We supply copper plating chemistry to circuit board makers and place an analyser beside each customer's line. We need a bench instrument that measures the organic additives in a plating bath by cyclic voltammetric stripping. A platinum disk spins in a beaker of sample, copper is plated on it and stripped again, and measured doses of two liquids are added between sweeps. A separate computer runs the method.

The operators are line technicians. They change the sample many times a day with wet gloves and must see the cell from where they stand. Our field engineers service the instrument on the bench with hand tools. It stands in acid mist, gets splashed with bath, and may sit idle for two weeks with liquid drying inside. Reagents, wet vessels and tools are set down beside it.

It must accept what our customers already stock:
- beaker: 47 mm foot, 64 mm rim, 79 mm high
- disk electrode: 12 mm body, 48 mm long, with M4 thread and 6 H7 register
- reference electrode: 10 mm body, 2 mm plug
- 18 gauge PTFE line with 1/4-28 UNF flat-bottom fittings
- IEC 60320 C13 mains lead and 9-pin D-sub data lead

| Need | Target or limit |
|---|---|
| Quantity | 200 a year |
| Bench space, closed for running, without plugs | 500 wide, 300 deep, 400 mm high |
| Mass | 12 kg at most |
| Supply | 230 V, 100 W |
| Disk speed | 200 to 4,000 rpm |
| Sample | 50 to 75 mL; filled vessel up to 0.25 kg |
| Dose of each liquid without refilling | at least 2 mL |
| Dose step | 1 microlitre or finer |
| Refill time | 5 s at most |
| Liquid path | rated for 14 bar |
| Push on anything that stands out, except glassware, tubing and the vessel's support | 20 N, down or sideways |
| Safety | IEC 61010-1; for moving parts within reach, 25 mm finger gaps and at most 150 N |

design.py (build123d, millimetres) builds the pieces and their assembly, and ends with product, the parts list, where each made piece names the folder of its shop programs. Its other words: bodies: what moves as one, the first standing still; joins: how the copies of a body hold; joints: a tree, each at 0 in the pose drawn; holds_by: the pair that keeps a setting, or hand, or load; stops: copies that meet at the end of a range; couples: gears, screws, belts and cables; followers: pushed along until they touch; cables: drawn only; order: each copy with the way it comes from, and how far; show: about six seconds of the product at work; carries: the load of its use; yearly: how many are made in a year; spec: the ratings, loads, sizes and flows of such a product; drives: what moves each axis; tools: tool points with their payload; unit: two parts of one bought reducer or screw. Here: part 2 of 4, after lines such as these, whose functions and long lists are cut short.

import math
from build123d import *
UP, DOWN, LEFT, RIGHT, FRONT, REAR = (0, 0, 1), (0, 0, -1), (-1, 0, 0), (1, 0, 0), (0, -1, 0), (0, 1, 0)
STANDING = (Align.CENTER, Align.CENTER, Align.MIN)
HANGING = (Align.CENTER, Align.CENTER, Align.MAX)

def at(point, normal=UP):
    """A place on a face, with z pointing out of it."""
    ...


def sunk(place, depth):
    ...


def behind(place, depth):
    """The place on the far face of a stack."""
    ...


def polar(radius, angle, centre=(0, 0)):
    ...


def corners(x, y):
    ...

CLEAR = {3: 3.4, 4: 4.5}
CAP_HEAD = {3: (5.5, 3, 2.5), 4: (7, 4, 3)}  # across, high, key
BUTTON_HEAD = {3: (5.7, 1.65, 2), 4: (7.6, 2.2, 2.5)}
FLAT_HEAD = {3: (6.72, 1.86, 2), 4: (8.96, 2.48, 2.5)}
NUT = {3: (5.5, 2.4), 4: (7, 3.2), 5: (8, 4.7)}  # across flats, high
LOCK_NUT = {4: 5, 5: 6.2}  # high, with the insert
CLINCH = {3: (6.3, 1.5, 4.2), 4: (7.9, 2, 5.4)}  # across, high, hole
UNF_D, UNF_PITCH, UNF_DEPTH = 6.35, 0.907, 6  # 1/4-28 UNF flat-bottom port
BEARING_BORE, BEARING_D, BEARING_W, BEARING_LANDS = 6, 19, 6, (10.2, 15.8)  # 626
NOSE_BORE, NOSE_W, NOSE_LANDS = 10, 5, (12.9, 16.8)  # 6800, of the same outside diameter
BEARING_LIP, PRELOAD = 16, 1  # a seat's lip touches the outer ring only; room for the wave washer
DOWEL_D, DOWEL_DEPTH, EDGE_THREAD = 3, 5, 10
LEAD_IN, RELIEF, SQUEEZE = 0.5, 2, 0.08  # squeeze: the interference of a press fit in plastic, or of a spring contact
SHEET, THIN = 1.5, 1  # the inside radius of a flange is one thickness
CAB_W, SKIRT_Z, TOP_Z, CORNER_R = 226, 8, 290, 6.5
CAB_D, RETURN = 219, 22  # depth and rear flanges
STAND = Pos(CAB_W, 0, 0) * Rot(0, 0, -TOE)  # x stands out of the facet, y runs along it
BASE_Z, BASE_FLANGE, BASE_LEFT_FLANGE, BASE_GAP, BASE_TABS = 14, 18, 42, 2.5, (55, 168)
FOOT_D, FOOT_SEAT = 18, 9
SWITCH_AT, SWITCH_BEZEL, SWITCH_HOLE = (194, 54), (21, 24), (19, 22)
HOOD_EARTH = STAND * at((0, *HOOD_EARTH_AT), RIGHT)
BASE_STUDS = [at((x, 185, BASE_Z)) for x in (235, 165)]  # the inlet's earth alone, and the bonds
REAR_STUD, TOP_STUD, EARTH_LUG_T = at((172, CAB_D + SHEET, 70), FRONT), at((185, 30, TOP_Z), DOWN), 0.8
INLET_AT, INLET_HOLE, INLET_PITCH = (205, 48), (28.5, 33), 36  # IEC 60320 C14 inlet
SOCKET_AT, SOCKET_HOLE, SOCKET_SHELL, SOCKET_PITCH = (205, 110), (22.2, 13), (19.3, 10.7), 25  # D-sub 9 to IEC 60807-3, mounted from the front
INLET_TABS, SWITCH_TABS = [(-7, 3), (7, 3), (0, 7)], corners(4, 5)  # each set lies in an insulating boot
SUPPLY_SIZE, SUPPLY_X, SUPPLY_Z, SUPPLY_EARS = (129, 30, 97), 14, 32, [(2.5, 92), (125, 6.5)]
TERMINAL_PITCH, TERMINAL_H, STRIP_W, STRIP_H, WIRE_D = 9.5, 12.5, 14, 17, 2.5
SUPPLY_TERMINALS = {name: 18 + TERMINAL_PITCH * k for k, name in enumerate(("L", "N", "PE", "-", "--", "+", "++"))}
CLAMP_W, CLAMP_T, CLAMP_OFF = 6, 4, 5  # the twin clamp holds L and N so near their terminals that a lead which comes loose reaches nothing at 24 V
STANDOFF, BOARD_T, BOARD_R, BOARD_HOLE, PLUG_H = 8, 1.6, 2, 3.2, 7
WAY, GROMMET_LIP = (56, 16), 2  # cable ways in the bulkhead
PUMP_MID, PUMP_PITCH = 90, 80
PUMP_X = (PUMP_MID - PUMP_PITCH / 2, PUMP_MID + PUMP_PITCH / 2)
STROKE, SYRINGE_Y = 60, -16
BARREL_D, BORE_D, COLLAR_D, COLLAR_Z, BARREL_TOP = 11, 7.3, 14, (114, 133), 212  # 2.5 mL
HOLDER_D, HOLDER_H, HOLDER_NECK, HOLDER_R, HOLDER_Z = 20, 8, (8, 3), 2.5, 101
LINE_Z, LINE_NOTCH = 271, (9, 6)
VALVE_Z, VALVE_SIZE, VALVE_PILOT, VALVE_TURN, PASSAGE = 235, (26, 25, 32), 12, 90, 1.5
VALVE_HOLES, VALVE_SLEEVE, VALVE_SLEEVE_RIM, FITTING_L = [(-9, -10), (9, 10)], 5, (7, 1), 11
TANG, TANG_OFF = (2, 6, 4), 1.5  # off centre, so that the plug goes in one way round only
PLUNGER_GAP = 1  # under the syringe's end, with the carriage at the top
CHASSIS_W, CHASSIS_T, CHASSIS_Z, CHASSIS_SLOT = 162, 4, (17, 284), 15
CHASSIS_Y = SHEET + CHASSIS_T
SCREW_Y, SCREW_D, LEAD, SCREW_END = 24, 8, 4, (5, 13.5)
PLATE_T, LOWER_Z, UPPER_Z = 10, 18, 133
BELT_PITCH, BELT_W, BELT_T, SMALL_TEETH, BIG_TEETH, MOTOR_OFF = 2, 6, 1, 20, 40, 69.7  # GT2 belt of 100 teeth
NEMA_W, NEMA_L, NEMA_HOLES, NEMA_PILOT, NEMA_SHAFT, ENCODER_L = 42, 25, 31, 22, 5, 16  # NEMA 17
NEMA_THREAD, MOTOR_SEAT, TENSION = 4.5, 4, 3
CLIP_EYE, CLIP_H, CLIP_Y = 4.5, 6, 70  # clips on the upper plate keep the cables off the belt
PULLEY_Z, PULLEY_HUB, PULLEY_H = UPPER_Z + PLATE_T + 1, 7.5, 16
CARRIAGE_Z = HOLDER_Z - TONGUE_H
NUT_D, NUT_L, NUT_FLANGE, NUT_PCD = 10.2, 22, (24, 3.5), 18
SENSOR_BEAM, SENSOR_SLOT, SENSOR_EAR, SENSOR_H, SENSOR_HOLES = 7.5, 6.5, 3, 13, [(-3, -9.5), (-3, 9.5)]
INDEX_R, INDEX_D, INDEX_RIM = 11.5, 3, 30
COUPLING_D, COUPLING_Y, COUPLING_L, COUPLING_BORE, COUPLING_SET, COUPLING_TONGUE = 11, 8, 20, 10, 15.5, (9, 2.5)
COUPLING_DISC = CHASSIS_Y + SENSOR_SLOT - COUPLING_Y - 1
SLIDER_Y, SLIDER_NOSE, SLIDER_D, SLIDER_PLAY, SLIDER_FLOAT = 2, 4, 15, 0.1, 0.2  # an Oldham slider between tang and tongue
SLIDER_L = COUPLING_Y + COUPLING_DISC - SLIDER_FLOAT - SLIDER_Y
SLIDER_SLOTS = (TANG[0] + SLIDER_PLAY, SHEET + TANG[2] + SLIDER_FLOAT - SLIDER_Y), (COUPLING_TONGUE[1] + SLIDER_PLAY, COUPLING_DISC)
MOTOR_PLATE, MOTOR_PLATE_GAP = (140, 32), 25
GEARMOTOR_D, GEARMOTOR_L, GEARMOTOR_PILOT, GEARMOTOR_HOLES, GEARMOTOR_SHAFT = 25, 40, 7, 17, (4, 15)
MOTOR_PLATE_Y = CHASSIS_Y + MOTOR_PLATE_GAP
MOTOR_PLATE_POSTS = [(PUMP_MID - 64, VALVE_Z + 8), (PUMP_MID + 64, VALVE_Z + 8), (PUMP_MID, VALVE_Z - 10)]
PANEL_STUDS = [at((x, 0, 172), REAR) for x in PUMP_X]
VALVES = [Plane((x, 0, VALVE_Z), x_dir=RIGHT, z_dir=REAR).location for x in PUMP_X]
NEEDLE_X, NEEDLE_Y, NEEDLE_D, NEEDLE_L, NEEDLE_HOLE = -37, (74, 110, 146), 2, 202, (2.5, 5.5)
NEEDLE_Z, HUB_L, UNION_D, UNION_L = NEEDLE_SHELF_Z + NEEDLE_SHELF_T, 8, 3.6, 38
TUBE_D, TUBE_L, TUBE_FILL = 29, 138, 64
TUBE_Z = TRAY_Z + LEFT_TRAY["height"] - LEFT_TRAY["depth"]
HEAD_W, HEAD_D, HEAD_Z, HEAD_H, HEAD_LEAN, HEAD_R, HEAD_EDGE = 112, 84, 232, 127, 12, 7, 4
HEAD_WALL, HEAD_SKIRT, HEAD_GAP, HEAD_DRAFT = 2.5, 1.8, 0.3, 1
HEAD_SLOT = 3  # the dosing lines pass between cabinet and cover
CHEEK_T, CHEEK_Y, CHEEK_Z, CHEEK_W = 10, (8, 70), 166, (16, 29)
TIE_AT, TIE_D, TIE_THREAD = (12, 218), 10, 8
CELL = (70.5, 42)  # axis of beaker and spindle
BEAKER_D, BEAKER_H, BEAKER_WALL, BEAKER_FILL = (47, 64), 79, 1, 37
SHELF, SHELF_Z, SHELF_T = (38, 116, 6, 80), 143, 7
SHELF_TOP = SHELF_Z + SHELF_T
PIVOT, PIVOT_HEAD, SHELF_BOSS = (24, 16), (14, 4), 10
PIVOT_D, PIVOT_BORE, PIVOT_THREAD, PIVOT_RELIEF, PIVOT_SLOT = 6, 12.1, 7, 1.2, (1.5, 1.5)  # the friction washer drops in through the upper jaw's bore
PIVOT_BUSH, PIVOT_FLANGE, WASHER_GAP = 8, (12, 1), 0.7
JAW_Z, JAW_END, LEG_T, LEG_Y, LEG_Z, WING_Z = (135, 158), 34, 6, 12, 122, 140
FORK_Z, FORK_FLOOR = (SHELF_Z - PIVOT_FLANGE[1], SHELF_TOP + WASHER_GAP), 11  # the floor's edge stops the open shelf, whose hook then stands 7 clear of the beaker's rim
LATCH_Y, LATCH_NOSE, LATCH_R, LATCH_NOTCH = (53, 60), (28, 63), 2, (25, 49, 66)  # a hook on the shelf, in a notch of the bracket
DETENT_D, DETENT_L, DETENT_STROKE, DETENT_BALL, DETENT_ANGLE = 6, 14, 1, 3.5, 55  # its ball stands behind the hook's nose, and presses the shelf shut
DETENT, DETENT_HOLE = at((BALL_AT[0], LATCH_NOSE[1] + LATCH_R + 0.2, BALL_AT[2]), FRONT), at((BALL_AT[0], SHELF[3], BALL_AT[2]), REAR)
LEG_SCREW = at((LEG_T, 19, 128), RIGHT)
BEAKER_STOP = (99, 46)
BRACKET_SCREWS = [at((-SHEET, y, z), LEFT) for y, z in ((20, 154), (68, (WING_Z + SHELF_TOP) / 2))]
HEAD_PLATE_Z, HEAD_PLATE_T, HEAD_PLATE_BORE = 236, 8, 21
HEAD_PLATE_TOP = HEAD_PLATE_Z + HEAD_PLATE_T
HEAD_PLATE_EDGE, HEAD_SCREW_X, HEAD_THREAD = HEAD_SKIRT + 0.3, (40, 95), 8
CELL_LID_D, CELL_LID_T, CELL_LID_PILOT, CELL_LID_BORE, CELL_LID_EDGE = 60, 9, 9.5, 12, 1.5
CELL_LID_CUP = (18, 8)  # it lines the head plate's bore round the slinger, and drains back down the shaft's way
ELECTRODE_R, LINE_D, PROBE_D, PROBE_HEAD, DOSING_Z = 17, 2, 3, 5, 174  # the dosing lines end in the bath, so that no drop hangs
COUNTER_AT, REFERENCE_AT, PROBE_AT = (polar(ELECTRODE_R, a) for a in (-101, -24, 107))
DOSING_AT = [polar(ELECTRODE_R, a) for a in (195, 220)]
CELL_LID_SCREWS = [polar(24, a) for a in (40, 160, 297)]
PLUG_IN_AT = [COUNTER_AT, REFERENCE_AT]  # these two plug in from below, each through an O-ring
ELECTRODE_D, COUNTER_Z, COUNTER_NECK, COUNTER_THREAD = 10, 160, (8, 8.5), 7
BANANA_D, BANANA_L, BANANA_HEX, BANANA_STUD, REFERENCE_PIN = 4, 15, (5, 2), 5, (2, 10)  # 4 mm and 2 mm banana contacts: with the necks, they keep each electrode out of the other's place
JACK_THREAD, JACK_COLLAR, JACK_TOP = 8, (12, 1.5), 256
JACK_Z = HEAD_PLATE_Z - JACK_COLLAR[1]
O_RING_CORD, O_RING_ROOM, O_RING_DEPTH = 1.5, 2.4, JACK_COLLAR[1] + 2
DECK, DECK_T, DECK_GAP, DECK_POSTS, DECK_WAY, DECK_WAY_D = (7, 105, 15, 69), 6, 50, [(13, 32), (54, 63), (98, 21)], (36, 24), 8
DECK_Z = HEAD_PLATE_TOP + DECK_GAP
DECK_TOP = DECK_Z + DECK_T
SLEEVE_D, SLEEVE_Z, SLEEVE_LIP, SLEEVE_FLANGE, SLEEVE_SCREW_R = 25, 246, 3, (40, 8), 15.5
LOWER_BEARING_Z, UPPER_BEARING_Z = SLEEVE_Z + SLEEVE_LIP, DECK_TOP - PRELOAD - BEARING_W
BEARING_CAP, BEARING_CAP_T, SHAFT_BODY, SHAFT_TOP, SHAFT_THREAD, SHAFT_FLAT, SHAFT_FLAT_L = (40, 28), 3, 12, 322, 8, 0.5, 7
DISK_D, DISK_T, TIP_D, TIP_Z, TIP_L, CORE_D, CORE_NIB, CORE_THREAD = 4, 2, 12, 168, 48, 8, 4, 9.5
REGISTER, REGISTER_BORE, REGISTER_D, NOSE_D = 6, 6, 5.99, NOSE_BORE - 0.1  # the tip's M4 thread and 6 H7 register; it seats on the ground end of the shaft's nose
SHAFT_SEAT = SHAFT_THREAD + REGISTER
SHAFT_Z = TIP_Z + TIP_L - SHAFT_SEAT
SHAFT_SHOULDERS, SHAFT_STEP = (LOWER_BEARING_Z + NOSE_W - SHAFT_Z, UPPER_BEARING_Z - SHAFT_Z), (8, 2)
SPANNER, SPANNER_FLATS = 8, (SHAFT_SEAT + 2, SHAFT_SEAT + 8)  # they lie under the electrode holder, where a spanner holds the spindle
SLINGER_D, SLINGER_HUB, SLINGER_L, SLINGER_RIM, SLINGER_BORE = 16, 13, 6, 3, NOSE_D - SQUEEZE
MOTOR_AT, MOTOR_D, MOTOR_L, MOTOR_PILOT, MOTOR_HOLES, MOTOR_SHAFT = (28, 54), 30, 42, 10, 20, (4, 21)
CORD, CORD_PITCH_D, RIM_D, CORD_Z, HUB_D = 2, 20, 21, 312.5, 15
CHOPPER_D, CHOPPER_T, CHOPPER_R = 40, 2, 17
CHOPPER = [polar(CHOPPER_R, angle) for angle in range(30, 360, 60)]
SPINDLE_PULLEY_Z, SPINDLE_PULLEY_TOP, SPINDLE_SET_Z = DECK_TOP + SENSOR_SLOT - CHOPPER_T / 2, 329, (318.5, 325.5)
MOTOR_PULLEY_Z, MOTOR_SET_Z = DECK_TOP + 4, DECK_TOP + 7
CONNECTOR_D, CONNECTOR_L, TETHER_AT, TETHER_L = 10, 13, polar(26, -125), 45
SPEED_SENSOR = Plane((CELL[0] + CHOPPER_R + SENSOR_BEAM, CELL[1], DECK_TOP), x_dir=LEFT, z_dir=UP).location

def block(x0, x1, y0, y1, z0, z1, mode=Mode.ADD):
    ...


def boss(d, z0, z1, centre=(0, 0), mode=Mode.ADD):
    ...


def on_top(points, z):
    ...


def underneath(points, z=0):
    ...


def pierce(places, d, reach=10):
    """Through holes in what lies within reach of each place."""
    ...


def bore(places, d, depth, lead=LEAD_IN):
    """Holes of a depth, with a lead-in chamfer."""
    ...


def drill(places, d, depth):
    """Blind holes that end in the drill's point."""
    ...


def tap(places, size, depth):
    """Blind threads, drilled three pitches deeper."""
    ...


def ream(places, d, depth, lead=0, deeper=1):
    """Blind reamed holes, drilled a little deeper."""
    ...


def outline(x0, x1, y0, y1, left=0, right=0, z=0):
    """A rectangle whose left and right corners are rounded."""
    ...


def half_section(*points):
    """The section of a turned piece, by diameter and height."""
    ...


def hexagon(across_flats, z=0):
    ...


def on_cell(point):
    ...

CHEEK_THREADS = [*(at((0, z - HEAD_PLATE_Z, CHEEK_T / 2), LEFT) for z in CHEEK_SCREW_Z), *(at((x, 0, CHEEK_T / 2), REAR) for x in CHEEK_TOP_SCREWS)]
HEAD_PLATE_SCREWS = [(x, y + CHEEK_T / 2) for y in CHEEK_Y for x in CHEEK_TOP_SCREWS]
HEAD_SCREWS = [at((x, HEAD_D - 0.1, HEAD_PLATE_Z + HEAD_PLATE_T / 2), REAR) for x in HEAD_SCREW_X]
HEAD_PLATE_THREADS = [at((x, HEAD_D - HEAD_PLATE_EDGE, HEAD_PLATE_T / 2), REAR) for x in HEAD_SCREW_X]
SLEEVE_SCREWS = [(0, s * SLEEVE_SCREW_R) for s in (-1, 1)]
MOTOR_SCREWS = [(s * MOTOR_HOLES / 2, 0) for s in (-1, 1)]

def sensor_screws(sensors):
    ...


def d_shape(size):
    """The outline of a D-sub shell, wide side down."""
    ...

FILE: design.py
def make_valve_coupling():
    """Its axis is z, from the end of its tongue."""
    disc = COUPLING_DISC
    with BuildPart() as coupling:
        revolve(half_section((0, disc), (INDEX_RIM, disc), (INDEX_RIM, disc + 2), (COUPLING_D, disc + 2), (COUPLING_D, COUPLING_L - 0.5), (COUPLING_D - 1, COUPLING_L), (0, COUPLING_L)), Axis.Z)
        with Locations((0, TANG_OFF)):
            Box(*COUPLING_TONGUE, disc, align=STANDING)
        ream(on_top([(0, 0)], COUPLING_L), GEARMOTOR_SHAFT[0], COUPLING_BORE, LEAD_IN)
        pierce(on_top([polar(INDEX_R, a) for a in (-90, -90 - VALVE_TURN)], disc), INDEX_D, 2)
        bore([at((COUPLING_D / 2, 0, COUPLING_SET), RIGHT)], 3, COUPLING_D / 2, 0)  # M3 set screw
    return coupling.part


def make_valve_slider():
    """Its crossed slots take up the offset between valve and motor. Its nose lies in the chassis, which keeps it in place when the valve is off."""
    (front, front_depth), (rear, rear_depth) = SLIDER_SLOTS
    with BuildPart() as slider:
        revolve(half_section((0, 0), (COUPLING_D - 1, 0), (COUPLING_D, 0.5), (COUPLING_D, SLIDER_NOSE), (SLIDER_D, SLIDER_NOSE), (SLIDER_D, SLIDER_L), (0, SLIDER_L)), Axis.Z)
        with Locations((TANG_OFF, 0, 0)):
            Box(front, SLIDER_D, front_depth, align=STANDING, mode=Mode.SUBTRACT)
        with Locations((0, TANG_OFF, SLIDER_L)):
            Box(SLIDER_D, rear, rear_depth, align=HANGING, mode=Mode.SUBTRACT)
    return slider.part


def make_valve_motor_plate():
    with BuildPart() as plate:
        with BuildSketch(Plane.XZ.offset(-MOTOR_PLATE_Y)):
            with Locations((PUMP_MID, VALVE_Z)):
                RectangleRounded(*MOTOR_PLATE, 3)
            with Locations(*[(x, VALVE_Z) for x in PUMP_X]):
                Circle(GEARMOTOR_PILOT / 2 + 0.1, mode=Mode.SUBTRACT)
                with GridLocations(0, GEARMOTOR_HOLES, 1, 2):
                    Circle(CLEAR[3] / 2, mode=Mode.SUBTRACT)
            with Locations(*MOTOR_PLATE_POSTS):
                Circle(CLEAR[3] / 2, mode=Mode.SUBTRACT)
        extrude(amount=-CHASSIS_T)
    return plate.part


# ==== Electrode stand

def make_cheek():
    """It lies as it is milled: x out of the facet, y up, its top edge at y = 0."""
    height = HEAD_PLATE_Z - CHEEK_Z
    with BuildPart() as cheek:
        with BuildSketch() as side:
            Polygon((0, -height), (CHEEK_W[0], -height), (CHEEK_W[1], 0), (0, 0), align=None)
            fillet(side.vertices().group_by(Axis.Y)[0].sort_by(Axis.X)[-1], 3)
            with Locations((TIE_AT[0], TIE_AT[1] - HEAD_PLATE_Z)):
                Circle(CLEAR[3] / 2, mode=Mode.SUBTRACT)
        extrude(amount=CHEEK_T)
        tap(CHEEK_THREADS, 4, EDGE_THREAD)
    return cheek.part


def make_tie_bar():
    length = CHEEK_Y[1] - CHEEK_Y[0] - CHEEK_T
    with BuildPart() as bar:
        Cylinder(TIE_D / 2, length, align=STANDING)
        chamfer(bar.edges().filter_by(GeomType.CIRCLE), LEAD_IN)
        tap([*underneath([(0, 0)]), *on_top([(0, 0)], length)], 3, TIE_THREAD)
    return bar.part


def fork_slot():
    """The room for the bush's flange, the shelf and the friction washer, by y and z."""
    with BuildSketch() as slot:
        with Locations((0, FORK_Z[0])):
            RectangleRounded(JAW_END - 2, FORK_Z[1] - FORK_Z[0], 3.2, align=Align.MIN)
    return slot.sketch


def make_shelf_bracket():
    reach, front, rear = SHELF[0], SHELF[2], SHELF[3]
    with BuildPart() as bracket:
        with BuildSketch(Plane.YZ) as side:
            add(outline(front, JAW_END, *JAW_Z))
            add(outline(JAW_END, rear, WING_Z, SHELF_TOP))
            fillet(side.vertices().filter_by(lambda v: abs(v.X - JAW_END) < 0.01 and WING_Z <= v.Y <= SHELF_TOP), 4.5)
        extrude(amount=reach)
        extrude(Plane.YZ * outline(LEG_Y, JAW_END, LEG_Z, JAW_Z[0]), LEG_T)
        block(0, LEG_T, 0, LEG_Y, 0, TOP_Z, Mode.SUBTRACT)
        extrude(Plane.YZ.offset(FORK_FLOOR) * fork_slot(), reach, mode=Mode.SUBTRACT)
        block(LATCH_NOTCH[0], reach, *LATCH_NOTCH[1:], WING_Z, SHELF_TOP, Mode.SUBTRACT)
        bore(on_top([PIVOT], JAW_Z[1]), PIVOT_BORE, JAW_Z[1] - SHELF_TOP, 0.3)
        pierce(on_top([PIVOT], JAW_Z[0]), 4)  # M4
        bore([DETENT_HOLE], DETENT_D, rear - LATCH_NOTCH[2], 0)  # M6
        pierce([LEG_SCREW], CLEAR[3])
        tap([sunk(place, SHEET) for place in BRACKET_SCREWS], 4, EDGE_THREAD)
    return bracket.part


def make_beaker_shelf():
    heel = LATCH_NOSE[0], LATCH_Y[0] + LATCH_R
    inner_corners = (SHELF[0], PIVOT[1] + SHELF_BOSS), *((SHELF[0], y) for y in LATCH_Y), (LATCH_NOSE[0] + LATCH_R, LATCH_Y[1])
    with BuildPart() as shelf:
        with BuildSketch() as plan:
            add(outline(*SHELF, right=2))
            with Locations((SHELF[0], PIVOT[1])):
                SlotCenterToCenter(2 * (SHELF[0] - PIVOT[0]), 2 * SHELF_BOSS)
            add(outline(LATCH_NOSE[0], SHELF[0], *LATCH_Y))
            SlotCenterPoint((heel[0], (heel[1] + LATCH_NOSE[1]) / 2), LATCH_NOSE, 2 * LATCH_R)
            fillet([plan.vertices().sort_by_distance((*corner, 0))[0] for corner in inner_corners], 2.2)
        extrude(amount=SHELF_T)
        bore(underneath([PIVOT]), PIVOT_BUSH, SHELF_T)
        pierce(on_top([BEAKER_STOP], 0), 4)  # M4
    return shelf.part


def make_pivot_screw():
    """Its origin is the shoulder that seats on the lower jaw, so that the fork isn't drawn shut. The next shoulder presses the friction washer."""
    journal, pilot, (rim, height) = PIVOT_D - 0.02, PIVOT_BORE - 0.05, PIVOT_HEAD
    washer, head, top = FORK_Z[1] - FORK_Z[0], JAW_Z[1] - FORK_Z[0] + 0.2, JAW_Z[1] - FORK_Z[0] + height
    with BuildPart() as screw:
        revolve(half_section((0, -PIVOT_THREAD), (3, -PIVOT_THREAD), (4, 0.5 - PIVOT_THREAD), (4, -PIVOT_RELIEF), (3, -PIVOT_RELIEF), (3, 0), (journal - 0.4, 0), (journal, 0.2), (journal, washer),
                             (pilot - 0.6, washer), (pilot, washer + 0.3), (pilot, head), (rim, head), (rim, top - 0.8), (rim - 1.6, top), (0, top)), Axis.Z)
        with Locations((0, 0, top)):
            Box(rim, *PIVOT_SLOT, align=HANGING, mode=Mode.SUBTRACT)  # for a screwdriver
    return screw.part


def head_plan(inset, open_side=False):
    return outline(-HEAD_WALL if open_side else HEAD_GAP + inset, HEAD_W - inset, inset, HEAD_D - inset, right=HEAD_R - inset)


def head_form(inset):
    """Above the cabinet its left side leans away."""
    knee = TOP_Z - HEAD_Z
    with BuildPart() as form:
        extrude(head_plan(inset), HEAD_H - inset, taper=HEAD_DRAFT)
        split(bisect_by=Plane((HEAD_GAP + inset, 0, knee), z_dir=(HEAD_H - knee, 0, -HEAD_LEAN)))
        left = [edge for edge in form.edges() if edge.center().X < HEAD_W / 2 and abs(edge.tangent_at().Z) > 0.5]
        fillet([*left, *form.edges().group_by(Axis.Z)[-1]], HEAD_EDGE - inset)
    return form.part


def head_slot():
    """The way for the dosing lines past the front wall. It is open to the rim, so that the cover lifts off them."""
    top = LINE_Z + LINE_NOTCH[1] / 2 - HEAD_Z
    with BuildSketch(Plane.XZ) as slot:
        Polygon((0, 0), (HEAD_SLOT + top * math.tan(math.radians(HEAD_DRAFT)), 0), (HEAD_SLOT, top), (0, top), align=None)
    return slot.sketch


def head_shell():
    outside, inside = head_form(0), head_form(HEAD_WALL)
    with BuildPart() as cover:
        add(outside)
        add(inside, mode=Mode.SUBTRACT)
        extrude(head_slot(), 2 * HEAD_WALL, dir=REAR, mode=Mode.SUBTRACT)
        extrude(head_plan(HEAD_WALL, True), TOP_Z - HEAD_Z - 3, taper=HEAD_DRAFT, mode=Mode.SUBTRACT)  # open toward the cabinet
        extrude(head_plan(HEAD_SKIRT, True), HEAD_PLATE_TOP - HEAD_Z, taper=HEAD_DRAFT, mode=Mode.SUBTRACT)  # its ledge rests on the head plate
    return cover.part


def make_head_cover():
    shell = head_shell()
    with BuildPart() as cover:
        add(shell)
        pierce([Pos(0, 0, -HEAD_Z) * place for place in HEAD_SCREWS], CLEAR[3])
    return cover.part


def make_head_plate():
    edge = HEAD_PLATE_EDGE
    with BuildPart() as plate:
        extrude(outline(0.5, HEAD_W - edge, edge, HEAD_D - edge, 1, HEAD_R - edge), HEAD_PLATE_T)
        bore(underneath([CELL]), HEAD_PLATE_BORE, HEAD_PLATE_T)
        pierce(on_top(map(on_cell, PLUG_IN_AT), 0), JACK_THREAD)  # M8
        pierce(on_top(map(on_cell, [*DOSING_AT, *CELL_LID_SCREWS]), 0), CLEAR[3])
        tap(HEAD_PLATE_THREADS, 3, HEAD_THREAD)
        pierce(on_top(HEAD_PLATE_SCREWS, 0), CLEAR[4])
        pierce(on_top([*DECK_POSTS, on_cell(PROBE_AT)], 0), 4)  # M4
    return plate.part


def make_electrode_holder():
    """It lids the beaker; its origin is the middle of the face that meets the head plate."""
    with BuildPart() as holder:
        Cylinder(CELL_LID_D / 2, CELL_LID_T, align=HANGING)
        chamfer(holder.edges().sort_by(Axis.Z)[0], CELL_LID_EDGE)
        boss(HEAD_PLATE_BORE - 0.2, 0, CELL_LID_PILOT)
        chamfer(holder.edges().sort_by(Axis.Z)[-1], LEAD_IN)
        Hole(CELL_LID_BORE / 2)
        drill(on_top([(0, 0)], CELL_LID_PILOT), *CELL_LID_CUP)
        for place, neck in ((COUNTER_AT, COUNTER_NECK[0]), (REFERENCE_AT, ELECTRODE_D)):
            pierce(on_top([place], 0), neck + 0.2)
            bore(on_top([place], 0), neck + O_RING_ROOM, O_RING_DEPTH, 0)
        bore(on_top([COUNTER_AT], 0), ELECTRODE_D + O_RING_ROOM, JACK_COLLAR[1], 0)
        pierce(on_top([PROBE_AT], 0), PROBE_D + 0.2)
        pierce(on_top(DOSING_AT, 0), LINE_D)
        pierce(on_top(CELL_LID_SCREWS, 0), 3)  # M3
    return holder.part


def make_motor_deck():
    with BuildPart() as deck:
        extrude(outline(*DECK, 6, 6), DECK_T)
        bore(underneath([CELL]), SLEEVE_D, DECK_T)
        bore(underneath([MOTOR_AT]), MOTOR_PILOT, DECK_T)
        pierce([*on_top(map(on_cell, SLEEVE_SCREWS), 0), *(Pos(*MOTOR_AT) * Pos(*p) for p in MOTOR_SCREWS)], CLEAR[3])
        pierce(on_top(DECK_POSTS, 0), CLEAR[4])
        pierce(on_top([DECK_WAY], 0), DECK_WAY_D)
        pierce([Pos(*on_cell(TETHER_AT)), *(Pos(0, 0, -DECK_TOP) * place for place in sensor_screws([SPEED_SENSOR]))], 3)  # M3
    return deck.part


def make_spindle_sleeve():
    seat, top, pilot = DECK_Z - SLEEVE_Z, DECK_TOP - SLEEVE_Z, SLEEVE_D - 0.05
    rim, under = SLEEVE_FLANGE[0], seat - SLEEVE_FLANGE[1]
    with BuildPart() as sleeve:
        revolve(half_section((0, 0), (SLEEVE_D - 1, 0), (SLEEVE_D, 0.5), (SLEEVE_D, under), (rim, under), (rim, seat), (pilot, seat), (pilot, top - 0.5), (pilot - 1, top), (0, top)), Axis.Z)
        Hole(BEARING_LIP / 2)
        bore(on_top([(0, 0)], top), BEARING_D, top - SLEEVE_LIP)
        pierce(on_top(SLEEVE_SCREWS, seat), 3, SLEEVE_FLANGE[1])  # M3
    return sleeve.part


def make_bearing_cap():
    """Like the sleeve it is an insulator: shaft and bearings carry the working electrode's current."""
    with BuildPart() as cap:
        with BuildSketch():
            SlotOverall(*BEARING_CAP, rotation=90)
            Circle(5, mode=Mode.SUBTRACT)
            with Locations(*SLEEVE_SCREWS):
                Circle(CLEAR[3] / 2, mode=Mode.SUBTRACT)
        extrude(amount=BEARING_CAP_T)
    return cap.part


def make_spindle_shaft():
    (low, high), top = SHAFT_SHOULDERS, SHAFT_TOP - SHAFT_Z
    d, thread, journal, (step, rise) = BEARING_BORE, SHAFT_THREAD, low - NOSE_W - 1, SHAFT_STEP
    with BuildPart() as shaft:
        revolve(half_section((0, 0), (3, 0), (4, 0.5), (4, thread - RELIEF), (3, thread - RELIEF), (3, thread), (REGISTER_D - 1, thread), (REGISTER_D, thread + 0.5), (REGISTER_D, SHAFT_SEAT),
                             (NOSE_D, SHAFT_SEAT), (NOSE_D, journal - 0.5), (NOSE_BORE, journal), (NOSE_BORE, low), (SHAFT_BODY, low),
                             (SHAFT_BODY, high - rise), (step, high - rise), (step, high), (d, high), (d, top - 0.5), (d - 1, top), (0, top)), Axis.Z)
        block(d / 2 - SHAFT_FLAT, d, -d, d, top - SHAFT_FLAT_L, top, Mode.SUBTRACT)  # flat for the set screw
        for x in (SPANNER / 2, -SPANNER / 2 - d):
            block(x, x + d, -d, d, *SPANNER_FLATS, Mode.SUBTRACT)
    return shaft.part


def make_spindle_pulley():
    groove, top = CORD_Z - SPINDLE_PULLEY_Z, SPINDLE_PULLEY_TOP - SPINDLE_PULLEY_Z
    with BuildPart() as pulley:
        revolve(half_section((0, 0), (CHOPPER_D, 0), (CHOPPER_D, CHOPPER_T), (RIM_D, CHOPPER_T), (RIM_D, groove + 2.5), (HUB_D, groove + 2.5), (HUB_D, top - 0.5), (HUB_D - 1, top), (0, top)), Axis.Z)
        revolve(groove_section(groove), Axis.Z, mode=Mode.SUBTRACT)
        bore(on_top([(0, 0)], top), BEARING_BORE, top)
        bore(underneath([(0, 0)]), BEARING_BORE, 1)
        pierce(on_top(CHOPPER, 0), INDEX_D)
        bore([at((HUB_D / 2, 0, z - SPINDLE_PULLEY_Z), RIGHT) for z in SPINDLE_SET_Z], 3, HUB_D / 2, 0)  # M3 set screws, for shaft and rotary connector
    return pulley.part


def groove_section(z):
    """The groove for the round belt."""
    with BuildSketch(Plane.XZ) as groove:
        with Locations((CORD_PITCH_D / 2 + CORD / 2, z)):
            SlotCenterToCenter(CORD, CORD)
    return groove.sketch


def make_motor_pulley():
    groove = CORD_Z - MOTOR_PULLEY_Z
    top = groove + 2.5
    with BuildPart() as pulley:
        revolve(half_section((0, 0), (HUB_D - 1, 0), (HUB_D, 0.5), (HUB_D, groove - 2.5), (RIM_D, groove - 2.5), (RIM_D, top), (0, top)), Axis.Z)
        revolve(groove_section(groove), Axis.Z, mode=Mode.SUBTRACT)
        bore(underneath([(0, 0)]), MOTOR_SHAFT[0], top)
        bore([at((HUB_D / 2, 0, MOTOR_SET_Z - MOTOR_PULLEY_Z), RIGHT)], 3, HUB_D / 2, 0)  # M3 set screw
    return pulley.part


def make_slinger():
    with BuildPart() as slinger:
        boss(SLINGER_HUB, 0, SLINGER_L)
        boss(SLINGER_D, SLINGER_L - SLINGER_RIM, SLINGER_L)
        chamfer(slinger.edges().sort_by(Axis.Z)[-1], 1.5)
        bore(on_top([(0, 0)], SLINGER_L), SLINGER_BORE, SLINGER_L, 0.3)  # pressed on the shaft
    return slinger.part


def make_counter_electrode():
    """Its neck runs through the O-ring, and carries the banana plug."""
    top, (neck, length) = JACK_Z - COUNTER_Z, COUNTER_NECK
    with BuildPart() as rod:
        revolve(half_section((0, 0), (ELECTRODE_D - 2, 0), (ELECTRODE_D, 1), (ELECTRODE_D, top - length - 1), (neck, top - length), (neck, top - 0.5), (neck - 1, top), (0, top)), Axis.Z)
        tap(on_top([(0, 0)], top), 3, COUNTER_THREAD)
    return rod.part


# ==== Standard parts

def shank(size, length):
    return (0, -length), (size - 0.7, -length), (size, 0.35 - length)


def cap_screw(size, length):
    d, h, key = CAP_HEAD[size]
    with BuildPart() as screw:
        revolve(half_section(*shank(size, length), (size, 0), (d, 0), (d, h - 0.3), (d - 0.6, h), (0, h)), Axis.Z)
        extrude(hexagon(key, h), -0.55 * h, mode=Mode.SUBTRACT)
    return screw.part


def button_screw(size, length):
    d, h, key = BUTTON_HEAD[size]
    with BuildPart() as screw:
        revolve(half_section(*shank(size, length), (size, 0), (d, 0), (d, 0.15 * h), (0.9 * d, 0.4 * h), (0.7 * d, 0.75 * h), (0.45 * d, h), (0, h)), Axis.Z)
        extrude(hexagon(key, h), -0.6 * h, mode=Mode.SUBTRACT)
    return screw.part


def flat_screw(size, length):
    d, h, key = FLAT_HEAD[size]
    with BuildPart() as screw:
        revolve(half_section(*shank(size, length), (size, -h), (d, 0), (0, 0)), Axis.Z)
        extrude(hexagon(key), -0.7 * h, mode=Mode.SUBTRACT)
    return screw.part


def set_screw(length):
    with BuildPart() as screw:
        revolve(half_section(*shank(3, length), (3, 0), (0, 0)), Axis.Z)
        extrude(hexagon(1.5), -1.5, mode=Mode.SUBTRACT)
    return screw.part


def nut(size):
    with BuildPart() as part:
        extrude(hexagon(NUT[size][0]), NUT[size][1])
        Hole(size / 2)
    return part.part


def lock_nut(size):
    flats, height = NUT[size]
    with BuildPart() as part:
        extrude(hexagon(flats), height)
        revolve(half_section((0, height), (0.94 * flats, height), (0.8 * flats, LOCK_NUT[size]), (0, LOCK_NUT[size])), Axis.Z)
        Hole(size / 2)
    return part.part


def ring(inside, outside, height, z=0):
    with BuildPart() as part:
        boss(outside, z, z + height)
        if inside:
            Hole(inside / 2)
    return part.part


def clinch_nut(size):
    d, h, hole = CLINCH[size]
    with BuildPart() as part:
        revolve(half_section((size, -0.9), (hole, -0.9), (hole, 0), (d, 0), (d, h), (size, h)), Axis.Z)
    return part.part


def pin(d, length):
    with BuildPart() as part:
        Cylinder(d / 2, length, align=STANDING)
        chamfer(part.edges().filter_by(GeomType.CIRCLE), 0.3)
    return part.part


def spacer(size, length, stud=0):
    """A hexagon spacer, tapped at both ends or with a stud below."""
    with BuildPart() as part:
        extrude(hexagon(NUT[size][0]), length)
        bore(on_top([(0, 0)], length), size, 10, 0)
        if stud:
            boss(size, -stud, 0)
        else:
            bore(underneath([(0, 0)]), size, 10, 0)
    return part.part


def bearing_outer(w, lands):
    """With the shields and the row of balls."""
    race, land = lands
    shield, balls = race + 0.1, race - 1.2
    with BuildPart() as part:
        revolve(half_section((shield, 0.3), (land, 0.3), (land, 0), (BEARING_D, 0), (BEARING_D, w), (land, w), (land, w - 0.3), (shield, w - 0.3),
                             (shield, w / 2 + 1), (balls, w / 2 + 1), (balls, w / 2 - 1), (shield, w / 2 - 1)), Axis.Z)
    return part.part


def bearing_inner(hole, w, lands):
    race, groove, low, high = lands[0], lands[0] - 1.25, w / 2 - 1.02, w / 2 + 1.02
    with BuildPart() as part:
        revolve(half_section((hole, 0), (race, 0), (race, low), (groove, low), (groove, high), (race, high), (race, w), (hole, w)), Axis.Z)
    return part.part


def o_ring(inside, cord):
    with BuildPart() as part:
        Torus((inside + cord) / 2, cord / 2)
    return part.part


# ==== Bought units

def make_pivot_bush():
    """Its origin is the back of its flange."""
    (rim, thick), hole = PIVOT_FLANGE, PIVOT_D + 0.04
    with BuildPart() as bush:
        revolve(half_section((hole, -thick), (rim, -thick), (rim, 0), (PIVOT_BUSH + SQUEEZE, 0), (PIVOT_BUSH + SQUEEZE, SHELF_T - 0.5), (PIVOT_BUSH - 0.5, SHELF_T), (hole, SHELF_T)), Axis.Z)
    return bush.part


def make_detent():
    """A spring plunger; its origin is the face from which the ball stands out."""
    room = DETENT_BALL + 0.06
    with BuildPart() as detent:
        revolve(half_section(*shank(DETENT_D, DETENT_L), (DETENT_D, -0.6), (DETENT_D - 1.2, 0), (room - 0.36, 0), (room, -0.45), (room, -DETENT_BALL), (0, -DETENT_BALL)), Axis.Z)
        extrude(hexagon(3, -DETENT_L), 2.5, mode=Mode.SUBTRACT)
    return detent.part


def make_detent_ball():
    with BuildPart() as ball:
        Sphere(DETENT_BALL / 2)
    return ball.part


def make_foot():
    with BuildPart() as foot:
        revolve(half_section((9, 0), (FOOT_D - 4, 0), (FOOT_D - 1.5, 1.5), (FOOT_D, BASE_Z), (4.3, BASE_Z), (4.3, FOOT_SEAT), (9, FOOT_SEAT)), Axis.Z)
    return foot.part


def grommet(length, width):
    with BuildPart() as part:
        for grow, z0, z1 in ((2 * GROMMET_LIP, -1.5, 0), (0, 0, SHEET), (2 * GROMMET_LIP, SHEET, SHEET + 1.5), (-2 * GROMMET_LIP, -1.5, SHEET + 1.5)):
            with BuildSketch(Plane.XY.offset(z0)):
                SlotOverall(length + grow, width + grow) if length > width else Circle((width + grow) / 2)
            extrude(amount=z1 - z0, mode=Mode.SUBTRACT if grow < 0 else Mode.ADD)
    return part.part


def make_cable_bush():
    d = DECK_WAY_D + SQUEEZE
    with BuildPart() as bush:
        revolve(half_section((5, 0), (d - 1, 0), (d, 0.5), (d, DECK_T), (11, DECK_T), (11, DECK_T + 1.5), (6, DECK_T + 1.5), (5, DECK_T + 1)), Axis.Z)
    return bush.part


def make_power_switch():
    """Its panel face is z = 0, and y is up."""
    (w, h), (x, y) = SWITCH_BEZEL, (size / 2 for size in SWITCH_HOLE)
    with BuildPart() as switch:
        extrude(outline(-w / 2, w / 2, -h / 2, h / 2, 1.5, 1.5), 2)
        block(-x, x, -y, y, -16, 0)
        with BuildSketch(Plane.YZ):
            Polygon((-9, 2), (9, 2), (9, 2.8), (0, 3.2), (-9, 6), align=None)
        extrude(amount=7.5, both=True)
        with BuildSketch(Plane.YZ):  # spring barbs behind the panel
            Polygon((-y, -7), (y, -7), (y + 0.5, -SHEET), (-y - 0.5, -SHEET), align=None)
        extrude(amount=3, both=True)
        block(-3.5, 3.5, y - 2.5, y - 1, -9, -0.5, Mode.SUBTRACT)
        block(-3.5, 3.5, 1 - y, 2.5 - y, -9, -0.5, Mode.SUBTRACT)
        for cx, cy in SWITCH_TABS:
            block(cx - 0.4, cx + 0.4, cy - 2.4, cy + 2.4, -24, -16)
    return switch.part


def make_mains_inlet():
    """IEC 60320 C14, with fuse drawer and filter. Its panel face is z = 0."""
    x, y = (size / 2 - 0.3 for size in INLET_HOLE)
    with BuildPart() as inlet:
        extrude(outline(-x, x, -y, y, 2, 2), -36)
        extrude(outline(-22.5, 22.5, -18, 18, 4, 4), 3)
        with BuildSketch(Plane.XY.offset(3)):
            Polygon((-12, -3), (12, -3), (12, 8), (7, 13), (-7, 13), (-12, 8), align=None)
        extrude(amount=-17, mode=Mode.SUBTRACT)
        block(-10, 10, -13, -6, 3, 4)
        for cx, cy in INLET_TABS:
            block(cx - 1, cx + 1, cy - 2, cy + 2, -14, 0)
            block(cx - 0.4, cx + 0.4, cy - 2.4, cy + 2.4, -44, -36)
        pierce(on_top([(s * INLET_PITCH / 2, 0) for s in (-1, 1)], 0), CLEAR[3])
    return inlet.part


def boot(size, r, start, end, tabs):
    """It is stretched over a body of this size, and has a mouth for the wire of each tab."""
    x, y = (size[0] - SQUEEZE) / 2, (size[1] - SQUEEZE) / 2
    with BuildPart() as part:
        extrude(outline(-x - 1, x + 1, -y - 1, y + 1, r + 1, r + 1, -start), start - end)
        extrude(outline(-x, x, -y, y, r, r, -start), start - end + 1, mode=Mode.SUBTRACT)
        pierce(on_top(tabs, -end), 3.2, 2)
    return part.part


def make_switch_boot():
    return boot(SWITCH_HOLE, 0, 9.5, 27, SWITCH_TABS)


def make_inlet_boot():
    return boot([size - 0.6 for size in INLET_HOLE], 2, 20, 47, INLET_TABS)


def make_data_socket():
    """D-sub 9. Its panel face is z = 0."""
    with BuildPart() as socket:
        extrude(outline(-15.5, 15.5, -6.3, 6.3, 1, 1), 1)
        extrude(d_shape(SOCKET_SHELL), -9)
        extrude(d_shape((17.5, 8)), 7)
        bore(on_top([*((2.77 * k, -1.42) for k in range(-2, 3)), *((2.77 * (k + 0.5), 1.42) for k in range(-2, 2))], 7), 1.1, 5, 0)
        pierce(on_top([(s * SOCKET_PITCH / 2, 0) for s in (-1, 1)], 0), BOARD_HOLE)
    return socket.part


def make_jack_screw():
    """It holds the D-sub socket, and takes the 4-40 UNC screw of the plug."""
    with BuildPart() as screw:
        extrude(hexagon(4.75), 4.8)
        boss(3, -6, 0)
        bore(on_top([(0, 0)], 4.8), 2.8, 4, 0)
    return screw.part


def make_cable_clip():
    """Its pad is the face x = 0; the cable runs along z."""
    with BuildPart() as clip:
        block(0, 2, -6, 6, 0, CLIP_H)
        boss(6, 0, CLIP_H, (CLIP_EYE, 0))
        boss(3.2, 0, CLIP_H, (CLIP_EYE, 0), Mode.SUBTRACT)
        block(CLIP_EYE, 2 * CLIP_EYE, -1, 1, 0, CLIP_H, Mode.SUBTRACT)
    return clip.part

def make_power_supply():
    w, d, h = SUPPLY_SIZE
    with BuildPart() as supply:
        block(0, w, 0, d, 0, h)
        block(w - STRIP_W, w, STRIP_H, d, 0, h, Mode.SUBTRACT)
        for z in SUPPLY_TERMINALS.values():
            block(w - 12, w, TERMINAL_H - 1.5, STRIP_H, z - 4, z + 4, Mode.SUBTRACT)
        with Locations((w / 2 - 7, d, h / 2)):
            with Locations(*[(9 * k, 0, 0) for k in range(-5, 6)]):
                Box(4, 2, h - 20, mode=Mode.SUBTRACT)
        for x, z in SUPPLY_EARS:
            block(x - 5, x + 5, THIN, d, z - 7, z + 5, Mode.SUBTRACT)
            pierce([at((x, THIN, z), REAR)], 3.5)
    return supply.part


def make_terminal_cover():
    """It clips over the supply's terminal strip, and its lip comes down to the wires."""
    w, low, high = SUPPLY_SIZE[0], SUPPLY_TERMINALS["L"] - 5, SUPPLY_TERMINALS["++"] + 5
    with BuildPart() as cover:
        block(w - STRIP_W, w + THIN, STRIP_H, STRIP_H + THIN, low, high)
        block(w, w + THIN, TERMINAL_H + WIRE_D / 2 + 0.2, STRIP_H, low, high)
    return cover.part


def make_mains_clamp():
    """Its screw lies between the two leads, which run along x; it is drawn as it squeezes them."""
    with BuildPart() as clamp:
        with BuildSketch(Plane.YZ):
            with Locations((0, CLAMP_T / 2)):
                SlotCenterToCenter(TERMINAL_PITCH + 1, CLAMP_T)
                with GridLocations(TERMINAL_PITCH, 0, 2, 1):
                    Circle(WIRE_D / 2, mode=Mode.SUBTRACT)
        extrude(amount=CLAMP_W / 2, both=True)
        Hole(BOARD_HOLE / 2)
    return clamp.part


def make_earth_lug():
    with BuildPart() as lug:
        boss(8, 0, EARTH_LUG_T)
        block(0, 14, -2, 2, 0, EARTH_LUG_T)
        Hole(2.15)
    return lug.part


def make_light_barrier():
    """It lies on its side, with the slot toward +x."""
    with BuildPart() as sensor:
        block(-6, SENSOR_BEAM + 2.5, -3.2, 3.2, 0, SENSOR_H)
        block(-6, 0, -12.5, 12.5, 0, SENSOR_EAR)
        block(1, 12, -4, 4, SENSOR_SLOT - 2.5, SENSOR_SLOT + 2.5, Mode.SUBTRACT)
        pierce(on_top(SENSOR_HOLES, 0), BOARD_HOLE)
    return sensor.part


def flatted_shaft(d, z0, z1, flat):
    with BuildPart() as shaft:
        boss(d, z0, z1)
        chamfer(shaft.edges().sort_by(Axis.Z)[-1], 0.3)
        block(d / 2 - SHAFT_FLAT, d, -d, d, z1 - flat, z1, Mode.SUBTRACT)
    return shaft.part


def make_stepper():
    """NEMA 17, its face at z = 0, with the encoder behind it."""
    with BuildPart() as motor:
        with BuildSketch() as plan:
            Rectangle(NEMA_W, NEMA_W)
            chamfer(plan.vertices(), 4)
        extrude(amount=-NEMA_L)
        boss(NEMA_PILOT, 0, 2)
        boss(30, -NEMA_L - ENCODER_L, -NEMA_L)
        block(0, 20, -8, 8, -NEMA_L - 13, -NEMA_L - 3)
        block(-NEMA_W / 2 - 9, 0, -7, 7, 1 - NEMA_L, 9 - NEMA_L)  # its plug
        bore(on_top([(0, 0)], 2), NEMA_SHAFT + 0.1, NEMA_L + 12, 0)
        bore(on_top(corners(NEMA_HOLES / 2, NEMA_HOLES / 2), 0), 3, NEMA_THREAD, 0)
    return motor.part


def tip_diameter(teeth):
    return teeth * BELT_PITCH / math.pi - 0.51


def toothed_pulley(teeth, hole):
    d = tip_diameter(teeth)
    with BuildPart() as pulley:
        with BuildSketch(Plane.XY.offset(PULLEY_HUB)):
            Circle(d / 2)
            with PolarLocations(d / 2 - 0.2, teeth):
                Circle(0.55, mode=Mode.SUBTRACT)
        extrude(amount=PULLEY_H - PULLEY_HUB - 1)
        boss(16, 0, PULLEY_HUB - 1)
        boss(d + 3.8, PULLEY_HUB - 1, PULLEY_HUB)
        boss(d + 3.8, PULLEY_H - 1, PULLEY_H)
        Hole(hole / 2)
        bore([at((8, 0, PULLEY_HUB / 2), RIGHT)], 3, 8, 0)
    return pulley.part


def belt_loop(near, far, distance, z=0):
    """The outline round two wheels of these radii, the far one on +y."""
    lean = math.degrees(math.asin((near - far) / distance))
    a, b = polar(near, lean), polar(far, lean, (0, distance))
    with BuildSketch(Plane.XY.offset(z)) as loop:
        with BuildLine():
            Line(a, b)
            ThreePointArc(b, (0, distance + far), (-b[0], b[1]))
            Line((-b[0], b[1]), (-a[0], a[1]))
            ThreePointArc((-a[0], a[1]), (0, -near), a)
        make_face()
    return loop.sketch


def make_pump_belt():
    near, far = tip_diameter(BIG_TEETH) / 2, tip_diameter(SMALL_TEETH) / 2
    with BuildPart() as belt:
        extrude(belt_loop(near + BELT_T, far + BELT_T, MOTOR_OFF), BELT_W)
        extrude(belt_loop(near, far, MOTOR_OFF), BELT_W, mode=Mode.SUBTRACT)
    return belt.part


def make_spindle_belt():
    r = CORD_PITCH_D / 2
    path = belt_loop(r, r, math.dist(CELL, MOTOR_AT)).wire()
    with BuildPart() as belt:
        with BuildSketch(Plane.XZ):
            with Locations((r, 0)):
                Circle(CORD / 2)
        sweep(path=path)
    return belt.part


def make_lead_screw():
    """Tr8x4 P2 with two journals and an M5 end; its origin is the lower shoulder."""
    length, top, d, (journal, end) = UPPER_Z - LOWER_Z - PLATE_T, PULLEY_Z + PULLEY_H - LOWER_Z - PLATE_T, BEARING_BORE, SCREW_END
    with BuildPart() as screw:
        revolve(half_section(*shank(5, end), (5, -journal), (d - 0.6, -journal), (d, 0.3 - journal), (d, 0), (SCREW_D, 0), (SCREW_D, length), (d, length), (d, top - 0.5), (d - 1, top), (0, top)), Axis.Z)
        block(d / 2 - SHAFT_FLAT, d, -d, d, top - PULLEY_H, top, Mode.SUBTRACT)
    return screw.part


def make_lead_nut():
    with BuildPart() as part:
        boss(NUT_D, -NUT_L, 0)
        boss(NUT_FLANGE[0], 0, NUT_FLANGE[1])
        Hole(SCREW_D / 2 + 0.03)
        pierce(on_top([(s * NUT_PCD / 2, 0) for s in (-1, 1)], 0), CLEAR[3])
    return part.part


def make_valve_motor():
    with BuildPart() as motor:
        boss(GEARMOTOR_D, -GEARMOTOR_L, 0)
        boss(GEARMOTOR_PILOT, 0, 2.5)
        bore(on_top([(0, 0)], 2.5), GEARMOTOR_SHAFT[0] + 0.1, 12.5, 0)
        bore(on_top([(0, s * GEARMOTOR_HOLES / 2) for s in (-1, 1)], 0), 3, 6, 0)
    return motor.part


def make_valve_body():
    """Its origin is on the plug's axis at the panel. Three 1/4-28 UNF ports: pickup left, cell right, syringe below."""
    w, d, h = VALVE_SIZE
    with BuildPart() as valve:
        block(-w / 2, w / 2, -d, 0, -h / 2, h / 2)
        chamfer(valve.edges().filter_by(Axis.Y), 1)
        with Locations(at((0, 0, 0), REAR)):
            Cylinder(VALVE_PILOT / 2, SHEET, align=STANDING)
        bore([at((0, SHEET, 0), REAR)], 8, d - 3 + SHEET, 0)
        for place in (at((-w / 2, SYRINGE_Y, 0), LEFT), at((w / 2, SYRINGE_Y, 0), RIGHT), at((0, SYRINGE_Y, -h / 2), DOWN)):
            bore([place], UNF_D, UNF_DEPTH, 0)
            bore([place], PASSAGE, w / 2, 0)
        pierce([at((x, 0, z), FRONT) for x, z in VALVE_HOLES], VALVE_SLEEVE, d)
    return valve.part


def make_valve_sleeve():
    """It takes the screw's clamping force through the valve to the panel; its origin is under the screw's head."""
    rim, thick = VALVE_SLEEVE_RIM
    with BuildPart() as sleeve:
        boss(rim, -thick, 0)
        boss(VALVE_SLEEVE, -thick - VALVE_SIZE[1], -thick)
        Hole(CLEAR[3] / 2)
    return sleeve.part


def make_valve_plug():
    """Its L passage joins the syringe to the cell line."""
    with BuildPart() as plug:
        with Locations(at((0, 3 - VALVE_SIZE[1], 0), REAR)):
            Cylinder(4, VALVE_SIZE[1] - 3 + SHEET, align=STANDING)
        block(TANG_OFF - TANG[0] / 2, TANG_OFF + TANG[0] / 2, SHEET, SHEET + TANG[2], -TANG[1] / 2, TANG[1] / 2)
        chamfer(plug.edges().filter_by(Axis.Z).group_by(Axis.Y)[-1], LEAD_IN)
        bore([at((4, SYRINGE_Y, 0), RIGHT), at((0, SYRINGE_Y, -4), DOWN)], PASSAGE, 4 + PASSAGE / 2, 0)
    return plug.part


def make_tube_fitting():
    with BuildPart() as fitting:
        boss(UNF_D, -UNF_DEPTH, 2)
        extrude(hexagon(8, 2), FITTING_L - 2)
        Hole(LINE_D / 2)
    return fitting.part


def make_syringe_barrel():
    """Its origin is the zero of its scale, at the top; the scale faces -y."""
    with BuildPart() as barrel:
        boss(BARREL_D, COLLAR_Z[0] + 2 - BARREL_TOP, 0)
        Hole(BORE_D / 2)
        for count, width in ((25, 4), (5, 7)):  # a tick for each 0.1 mL, a long one for each 0.5
            with BuildSketch(*[Plane.XY.offset(-k * STROKE / count - 0.2) for k in range(1, count + 1)]):
                Rectangle(width, BARREL_D, align=(Align.CENTER, Align.MAX))
                Circle(BARREL_D / 2 - 0.2, mode=Mode.SUBTRACT)
            extrude(amount=0.5, mode=Mode.SUBTRACT)
    return barrel.part


def make_syringe_collar():
    h = COLLAR_Z[1] - COLLAR_Z[0]
    with BuildPart() as collar:
        revolve(half_section((4.5, 0), (COLLAR_D - 1, 0), (COLLAR_D, 0.5), (COLLAR_D, h - 3), (COLLAR_D + 1.5, h - 3), (COLLAR_D + 1.5, h), (BARREL_D, h), (BARREL_D, 2), (4.5, 2)), Axis.Z)
    return collar.part


def make_syringe_end():
    seat = VALVE_Z - VALVE_SIZE[2] / 2 - BARREL_TOP
    with BuildPart() as end:
        boss(BARREL_D + 1, 0, seat)
        boss(UNF_D, seat, seat + UNF_DEPTH)
        Hole(PASSAGE / 2)
    return end.part


def make_syringe_plunger():
    """Its origin is the shoulder over its M3 end."""
    top = BARREL_TOP - PLUNGER_GAP - HOLDER_Z - HOLDER_H - HOLDER_NECK[1]
    with BuildPart() as plunger:
        revolve(half_section(*shank(3, 5), (3, 0), (4.4, 0), (4.4, top - 7), (BORE_D, top - 7), (BORE_D, top), (0, top)), Axis.Z)
    return plunger.part


def make_needle_hub():
    with BuildPart() as hub:
        revolve(half_section((NEEDLE_D, 0), (7, 0), (7, 5), (4, HUB_L), (NEEDLE_D, HUB_L)), Axis.Z)
    return hub.part


def cup(foot, rim, height, wall):
    with BuildPart() as vessel:
        revolve(half_section((0, 0), (foot - 2, 0), (foot, 1), (rim, height), (rim - 2 * wall, height), (foot - 2 * wall, 1), (0, 1)), Axis.Z)
    return vessel.part


def make_reagent():
    with BuildPart() as liquid:
        boss(TUBE_D - 2, 1, TUBE_FILL)
        boss(NEEDLE_D + 0.4, NEEDLE_Z - NEEDLE_L - TUBE_Z - 0.5, TUBE_FILL, mode=Mode.SUBTRACT)
    return liquid.part


def make_bath_sample():
    foot, rim = (d - 2 * BEAKER_WALL for d in BEAKER_D)
    with BuildPart() as liquid:
        revolve(half_section((0, 1), (foot, 1), (foot + (rim - foot) * (BEAKER_FILL - 1) / (BEAKER_H - 1), BEAKER_FILL), (0, BEAKER_FILL)), Axis.Z)
        for centre, d, z in (((0, 0), TIP_D, TIP_Z), (COUNTER_AT, ELECTRODE_D, COUNTER_Z), (REFERENCE_AT, ELECTRODE_D, TIP_Z), (PROBE_AT, PROBE_D, TIP_Z), *((p, LINE_D, DOSING_Z) for p in DOSING_AT)):
            boss(d + 0.4, z - SHELF_TOP - 0.5, BEAKER_FILL, centre, Mode.SUBTRACT)
    return liquid.part


def make_electrode_sheath():
    """The working electrode's origin is its polished face."""
    with BuildPart() as sheath:
        Cylinder(TIP_D / 2, TIP_L, align=STANDING)
        chamfer(sheath.edges().filter_by(GeomType.CIRCLE), 0.3)
        Hole(DISK_D / 2)
        bore(on_top([(0, 0)], TIP_L), CORE_D, TIP_L - DISK_T - CORE_NIB, 0)
        bore(on_top([(0, 0)], TIP_L), NOSE_BORE, REGISTER, 0)
    return sheath.part


def make_electrode_core():
    with BuildPart() as core:
        boss(DISK_D, DISK_T, DISK_T + CORE_NIB)
        boss(CORE_D, DISK_T + CORE_NIB, TIP_L - REGISTER)
        boss(NOSE_BORE, TIP_L - REGISTER, TIP_L)
        bore(on_top([(0, 0)], TIP_L), REGISTER_BORE, REGISTER + 0.5, 0.3)
        tap(on_top([(0, 0)], TIP_L - REGISTER - 0.5), 4, CORE_THREAD)
    return core.part


def lantern(d, start, end):
    """A banana pin, by diameter and height. Its spring stands out of the solid pin, and is drawn as the jack squeezes it."""
    pin, spring = d - 0.3, d + SQUEEZE
    return (pin, start), (pin, start + 2), (spring, start + 4), (spring, end - 3), (pin, end - 1), (d / 2, end), (0, end)


def make_banana_plug():
    with BuildPart() as banana:
        revolve(half_section(*shank(3, BANANA_STUD), (3, 0), (3, BANANA_HEX[1]), *lantern(BANANA_D, BANANA_HEX[1], BANANA_L)), Axis.Z)
        extrude(hexagon(BANANA_HEX[0]), BANANA_HEX[1])
    return banana.part


def make_reference_electrode():
    """Its origin is the porous plug at its tip; it ends in a 2 mm banana plug."""
    top, (d, length) = JACK_Z - TIP_Z, REFERENCE_PIN
    with BuildPart() as electrode:
        revolve(half_section((0, 0), (4, 0), (ELECTRODE_D, 6), (ELECTRODE_D, top - 0.5), (ELECTRODE_D - 1, top), *lantern(d, top, top + length)), Axis.Z)
    return electrode.part


def make_temperature_probe():
    """Its origin is under its hexagon, over its M4 thread."""
    with BuildPart() as probe:
        boss(PROBE_D, TIP_Z - HEAD_PLATE_TOP, 0)
        boss(4, -HEAD_PLATE_T, 0)
        extrude(hexagon(NUT[4][0]), PROBE_HEAD)
    return probe.part


def plug_jack(d, length):
    """Its origin is the back of its collar, which keeps the electrode off the head plate and the O-ring in its seat."""
    (collar, rim), top = JACK_COLLAR, JACK_TOP - HEAD_PLATE_Z
    with BuildPart() as jack:
        revolve(half_section((0, -rim), (collar, -rim), (collar, 0), (JACK_THREAD, 0), (JACK_THREAD, HEAD_PLATE_T), (6, HEAD_PLATE_T + 1), (6, top - 4), (4, top), (0, top)), Axis.Z)
        bore(underneath([(0, 0)], -rim), d, length + 0.5, 0.3)
    return jack.part


def make_banana_jack():
    body = plug_jack(BANANA_D, BANANA_L)
    with BuildPart() as jack:
        add(body)
        bore(underneath([(0, 0)], -JACK_COLLAR[1]), 6.2, BANANA_HEX[1] + 0.5, 0)  # its insulated mouth takes the plug's hexagon
    return jack.part


def make_reference_jack():
    return plug_jack(*REFERENCE_PIN)


def make_spindle_motor():
    with BuildPart() as motor:
        boss(MOTOR_D, -MOTOR_L, 0)
        chamfer(motor.edges().sort_by(Axis.Z)[0], 1)
        boss(MOTOR_PILOT - 0.02, 0, 3)
        block(-MOTOR_D / 2 - 1, 0, -4, 4, 2 - MOTOR_L, 8 - MOTOR_L)  # its terminals
        bore(on_top([(0, 0)], 3), MOTOR_SHAFT[0] + 0.1, MOTOR_L - 1, 0)
        bore(on_top(MOTOR_SCREWS, 0), 3, 6, 0)
    return motor.part


def make_connector_rotor():
    with BuildPart() as rotor:
        revolve(half_section((0, -6), (BEARING_BORE - 0.6, -6), (BEARING_BORE, -5.7), (BEARING_BORE, 0), (CONNECTOR_D, 0), (CONNECTOR_D, 2), (5, 2), (5, CONNECTOR_L - 3), (0, CONNECTOR_L - 3)), Axis.Z)
        block(BEARING_BORE / 2 - SHAFT_FLAT, BEARING_BORE, -BEARING_BORE, BEARING_BORE, -6, -1, Mode.SUBTRACT)
    return rotor.part


def make_connector_body():
    with BuildPart() as body:
        revolve(half_section((5.1, 2.1), (CONNECTOR_D, 2.1), (CONNECTOR_D, CONNECTOR_L), (0, CONNECTOR_L), (0, CONNECTOR_L - 2.9), (5.1, CONNECTOR_L - 2.9)), Axis.Z)
    return body.part


def make_connector_cap():
    """It plugs on the rotary connector, and its eye lies on the tether post."""
    eye = DECK_TOP + TETHER_L - SPINDLE_PULLEY_TOP
    with BuildPart() as cap:
        revolve(half_section((CONNECTOR_D, 7), (CONNECTOR_D + 3, 7), (CONNECTOR_D + 3, eye + 4), (0, eye + 4), (0, CONNECTOR_L), (CONNECTOR_D, CONNECTOR_L)), Axis.Z)
        with BuildSketch(Plane.XY.offset(eye)):
            SlotCenterPoint((TETHER_AT[0] / 2, TETHER_AT[1] / 2), TETHER_AT, 8)
        extrude(amount=2)
        pierce(on_top([TETHER_AT], eye), CLEAR[3])
    return cap.part


# ==== Places

def in_pumps(y, z):
    return [Pos(x, SCREW_Y + y, z) for x in PUMP_X]


def in_cell(z, point=(0, 0)):
    return STAND * Pos(*on_cell(point), z)


def in_stand(points, z, normal=UP):
    return [STAND * at((*point, z), normal) for point in points]


def set_screws(hubs, shaft, length, z):
    """Each bears on the flat that faces +x of its hub."""
    return [hub * at((shaft / 2 - SHAFT_FLAT + length, 0, z), RIGHT) for hub in hubs]


def stacked(place, *ways):
    """Ring terminals on one stud, each pointing its own way."""
    return [Plane(sunk(place, -EARTH_LUG_T * k).position, x_dir=way, z_dir=Plane(place).z_dir).location for k, way in enumerate(ways)]


OUT, ALONG = Plane(STAND).x_dir, Plane(STAND).y_dir
SYRINGE_TOPS = [Pos(x, SYRINGE_Y, BARREL_TOP) for x in PUMP_X]
STEPPERS = in_pumps(MOTOR_OFF, UPPER_Z + MOTOR_SEAT)
CARRIAGES = in_pumps(0, CARRIAGE_Z)
VALVE_MOTORS = [behind(valve, -MOTOR_PLATE_Y - CHASSIS_T) for valve in VALVES]
COUPLINGS = [valve * Pos(0, 0, COUPLING_Y) for valve in VALVES]
SPINDLE_MOTOR = STAND * Pos(*MOTOR_AT, DECK_Z)
BEARINGS = [*in_pumps(0, LOWER_Z + PLATE_T - BEARING_W), *in_pumps(0, UPPER_Z), in_cell(UPPER_BEARING_Z)]
RETAINERS = in_pumps(0, LOWER_Z + PLATE_T)
NEEDLES = [Pos(NEEDLE_X, y, NEEDLE_Z) for y in NEEDLE_Y[1:]]
REAR_FACE = CAB_D + SHEET
INLET, SOCKET = (Plane((x, REAR_FACE, z), x_dir=LEFT, z_dir=REAR).location for x, z in (INLET_AT, SOCKET_AT))
SWITCH = Plane((SWITCH_AT[0], 0, SWITCH_AT[1]), x_dir=RIGHT, z_dir=FRONT).location
EARTHS = {"inlet": stacked(sunk(BASE_STUDS[0], -SHEET), LEFT), "base": stacked(sunk(BASE_STUDS[1], -SHEET), RIGHT, LEFT, FRONT, REAR), "hood": stacked(behind(HOOD_EARTH, SHEET), ALONG, UP, DOWN),
          "rear": stacked(sunk(REAR_STUD, -SHEET), UP), "top": stacked(sunk(TOP_STUD, -SHEET), REAR), "panel": stacked(sunk(PANEL_STUDS[1], -CHASSIS_Y), RIGHT)}
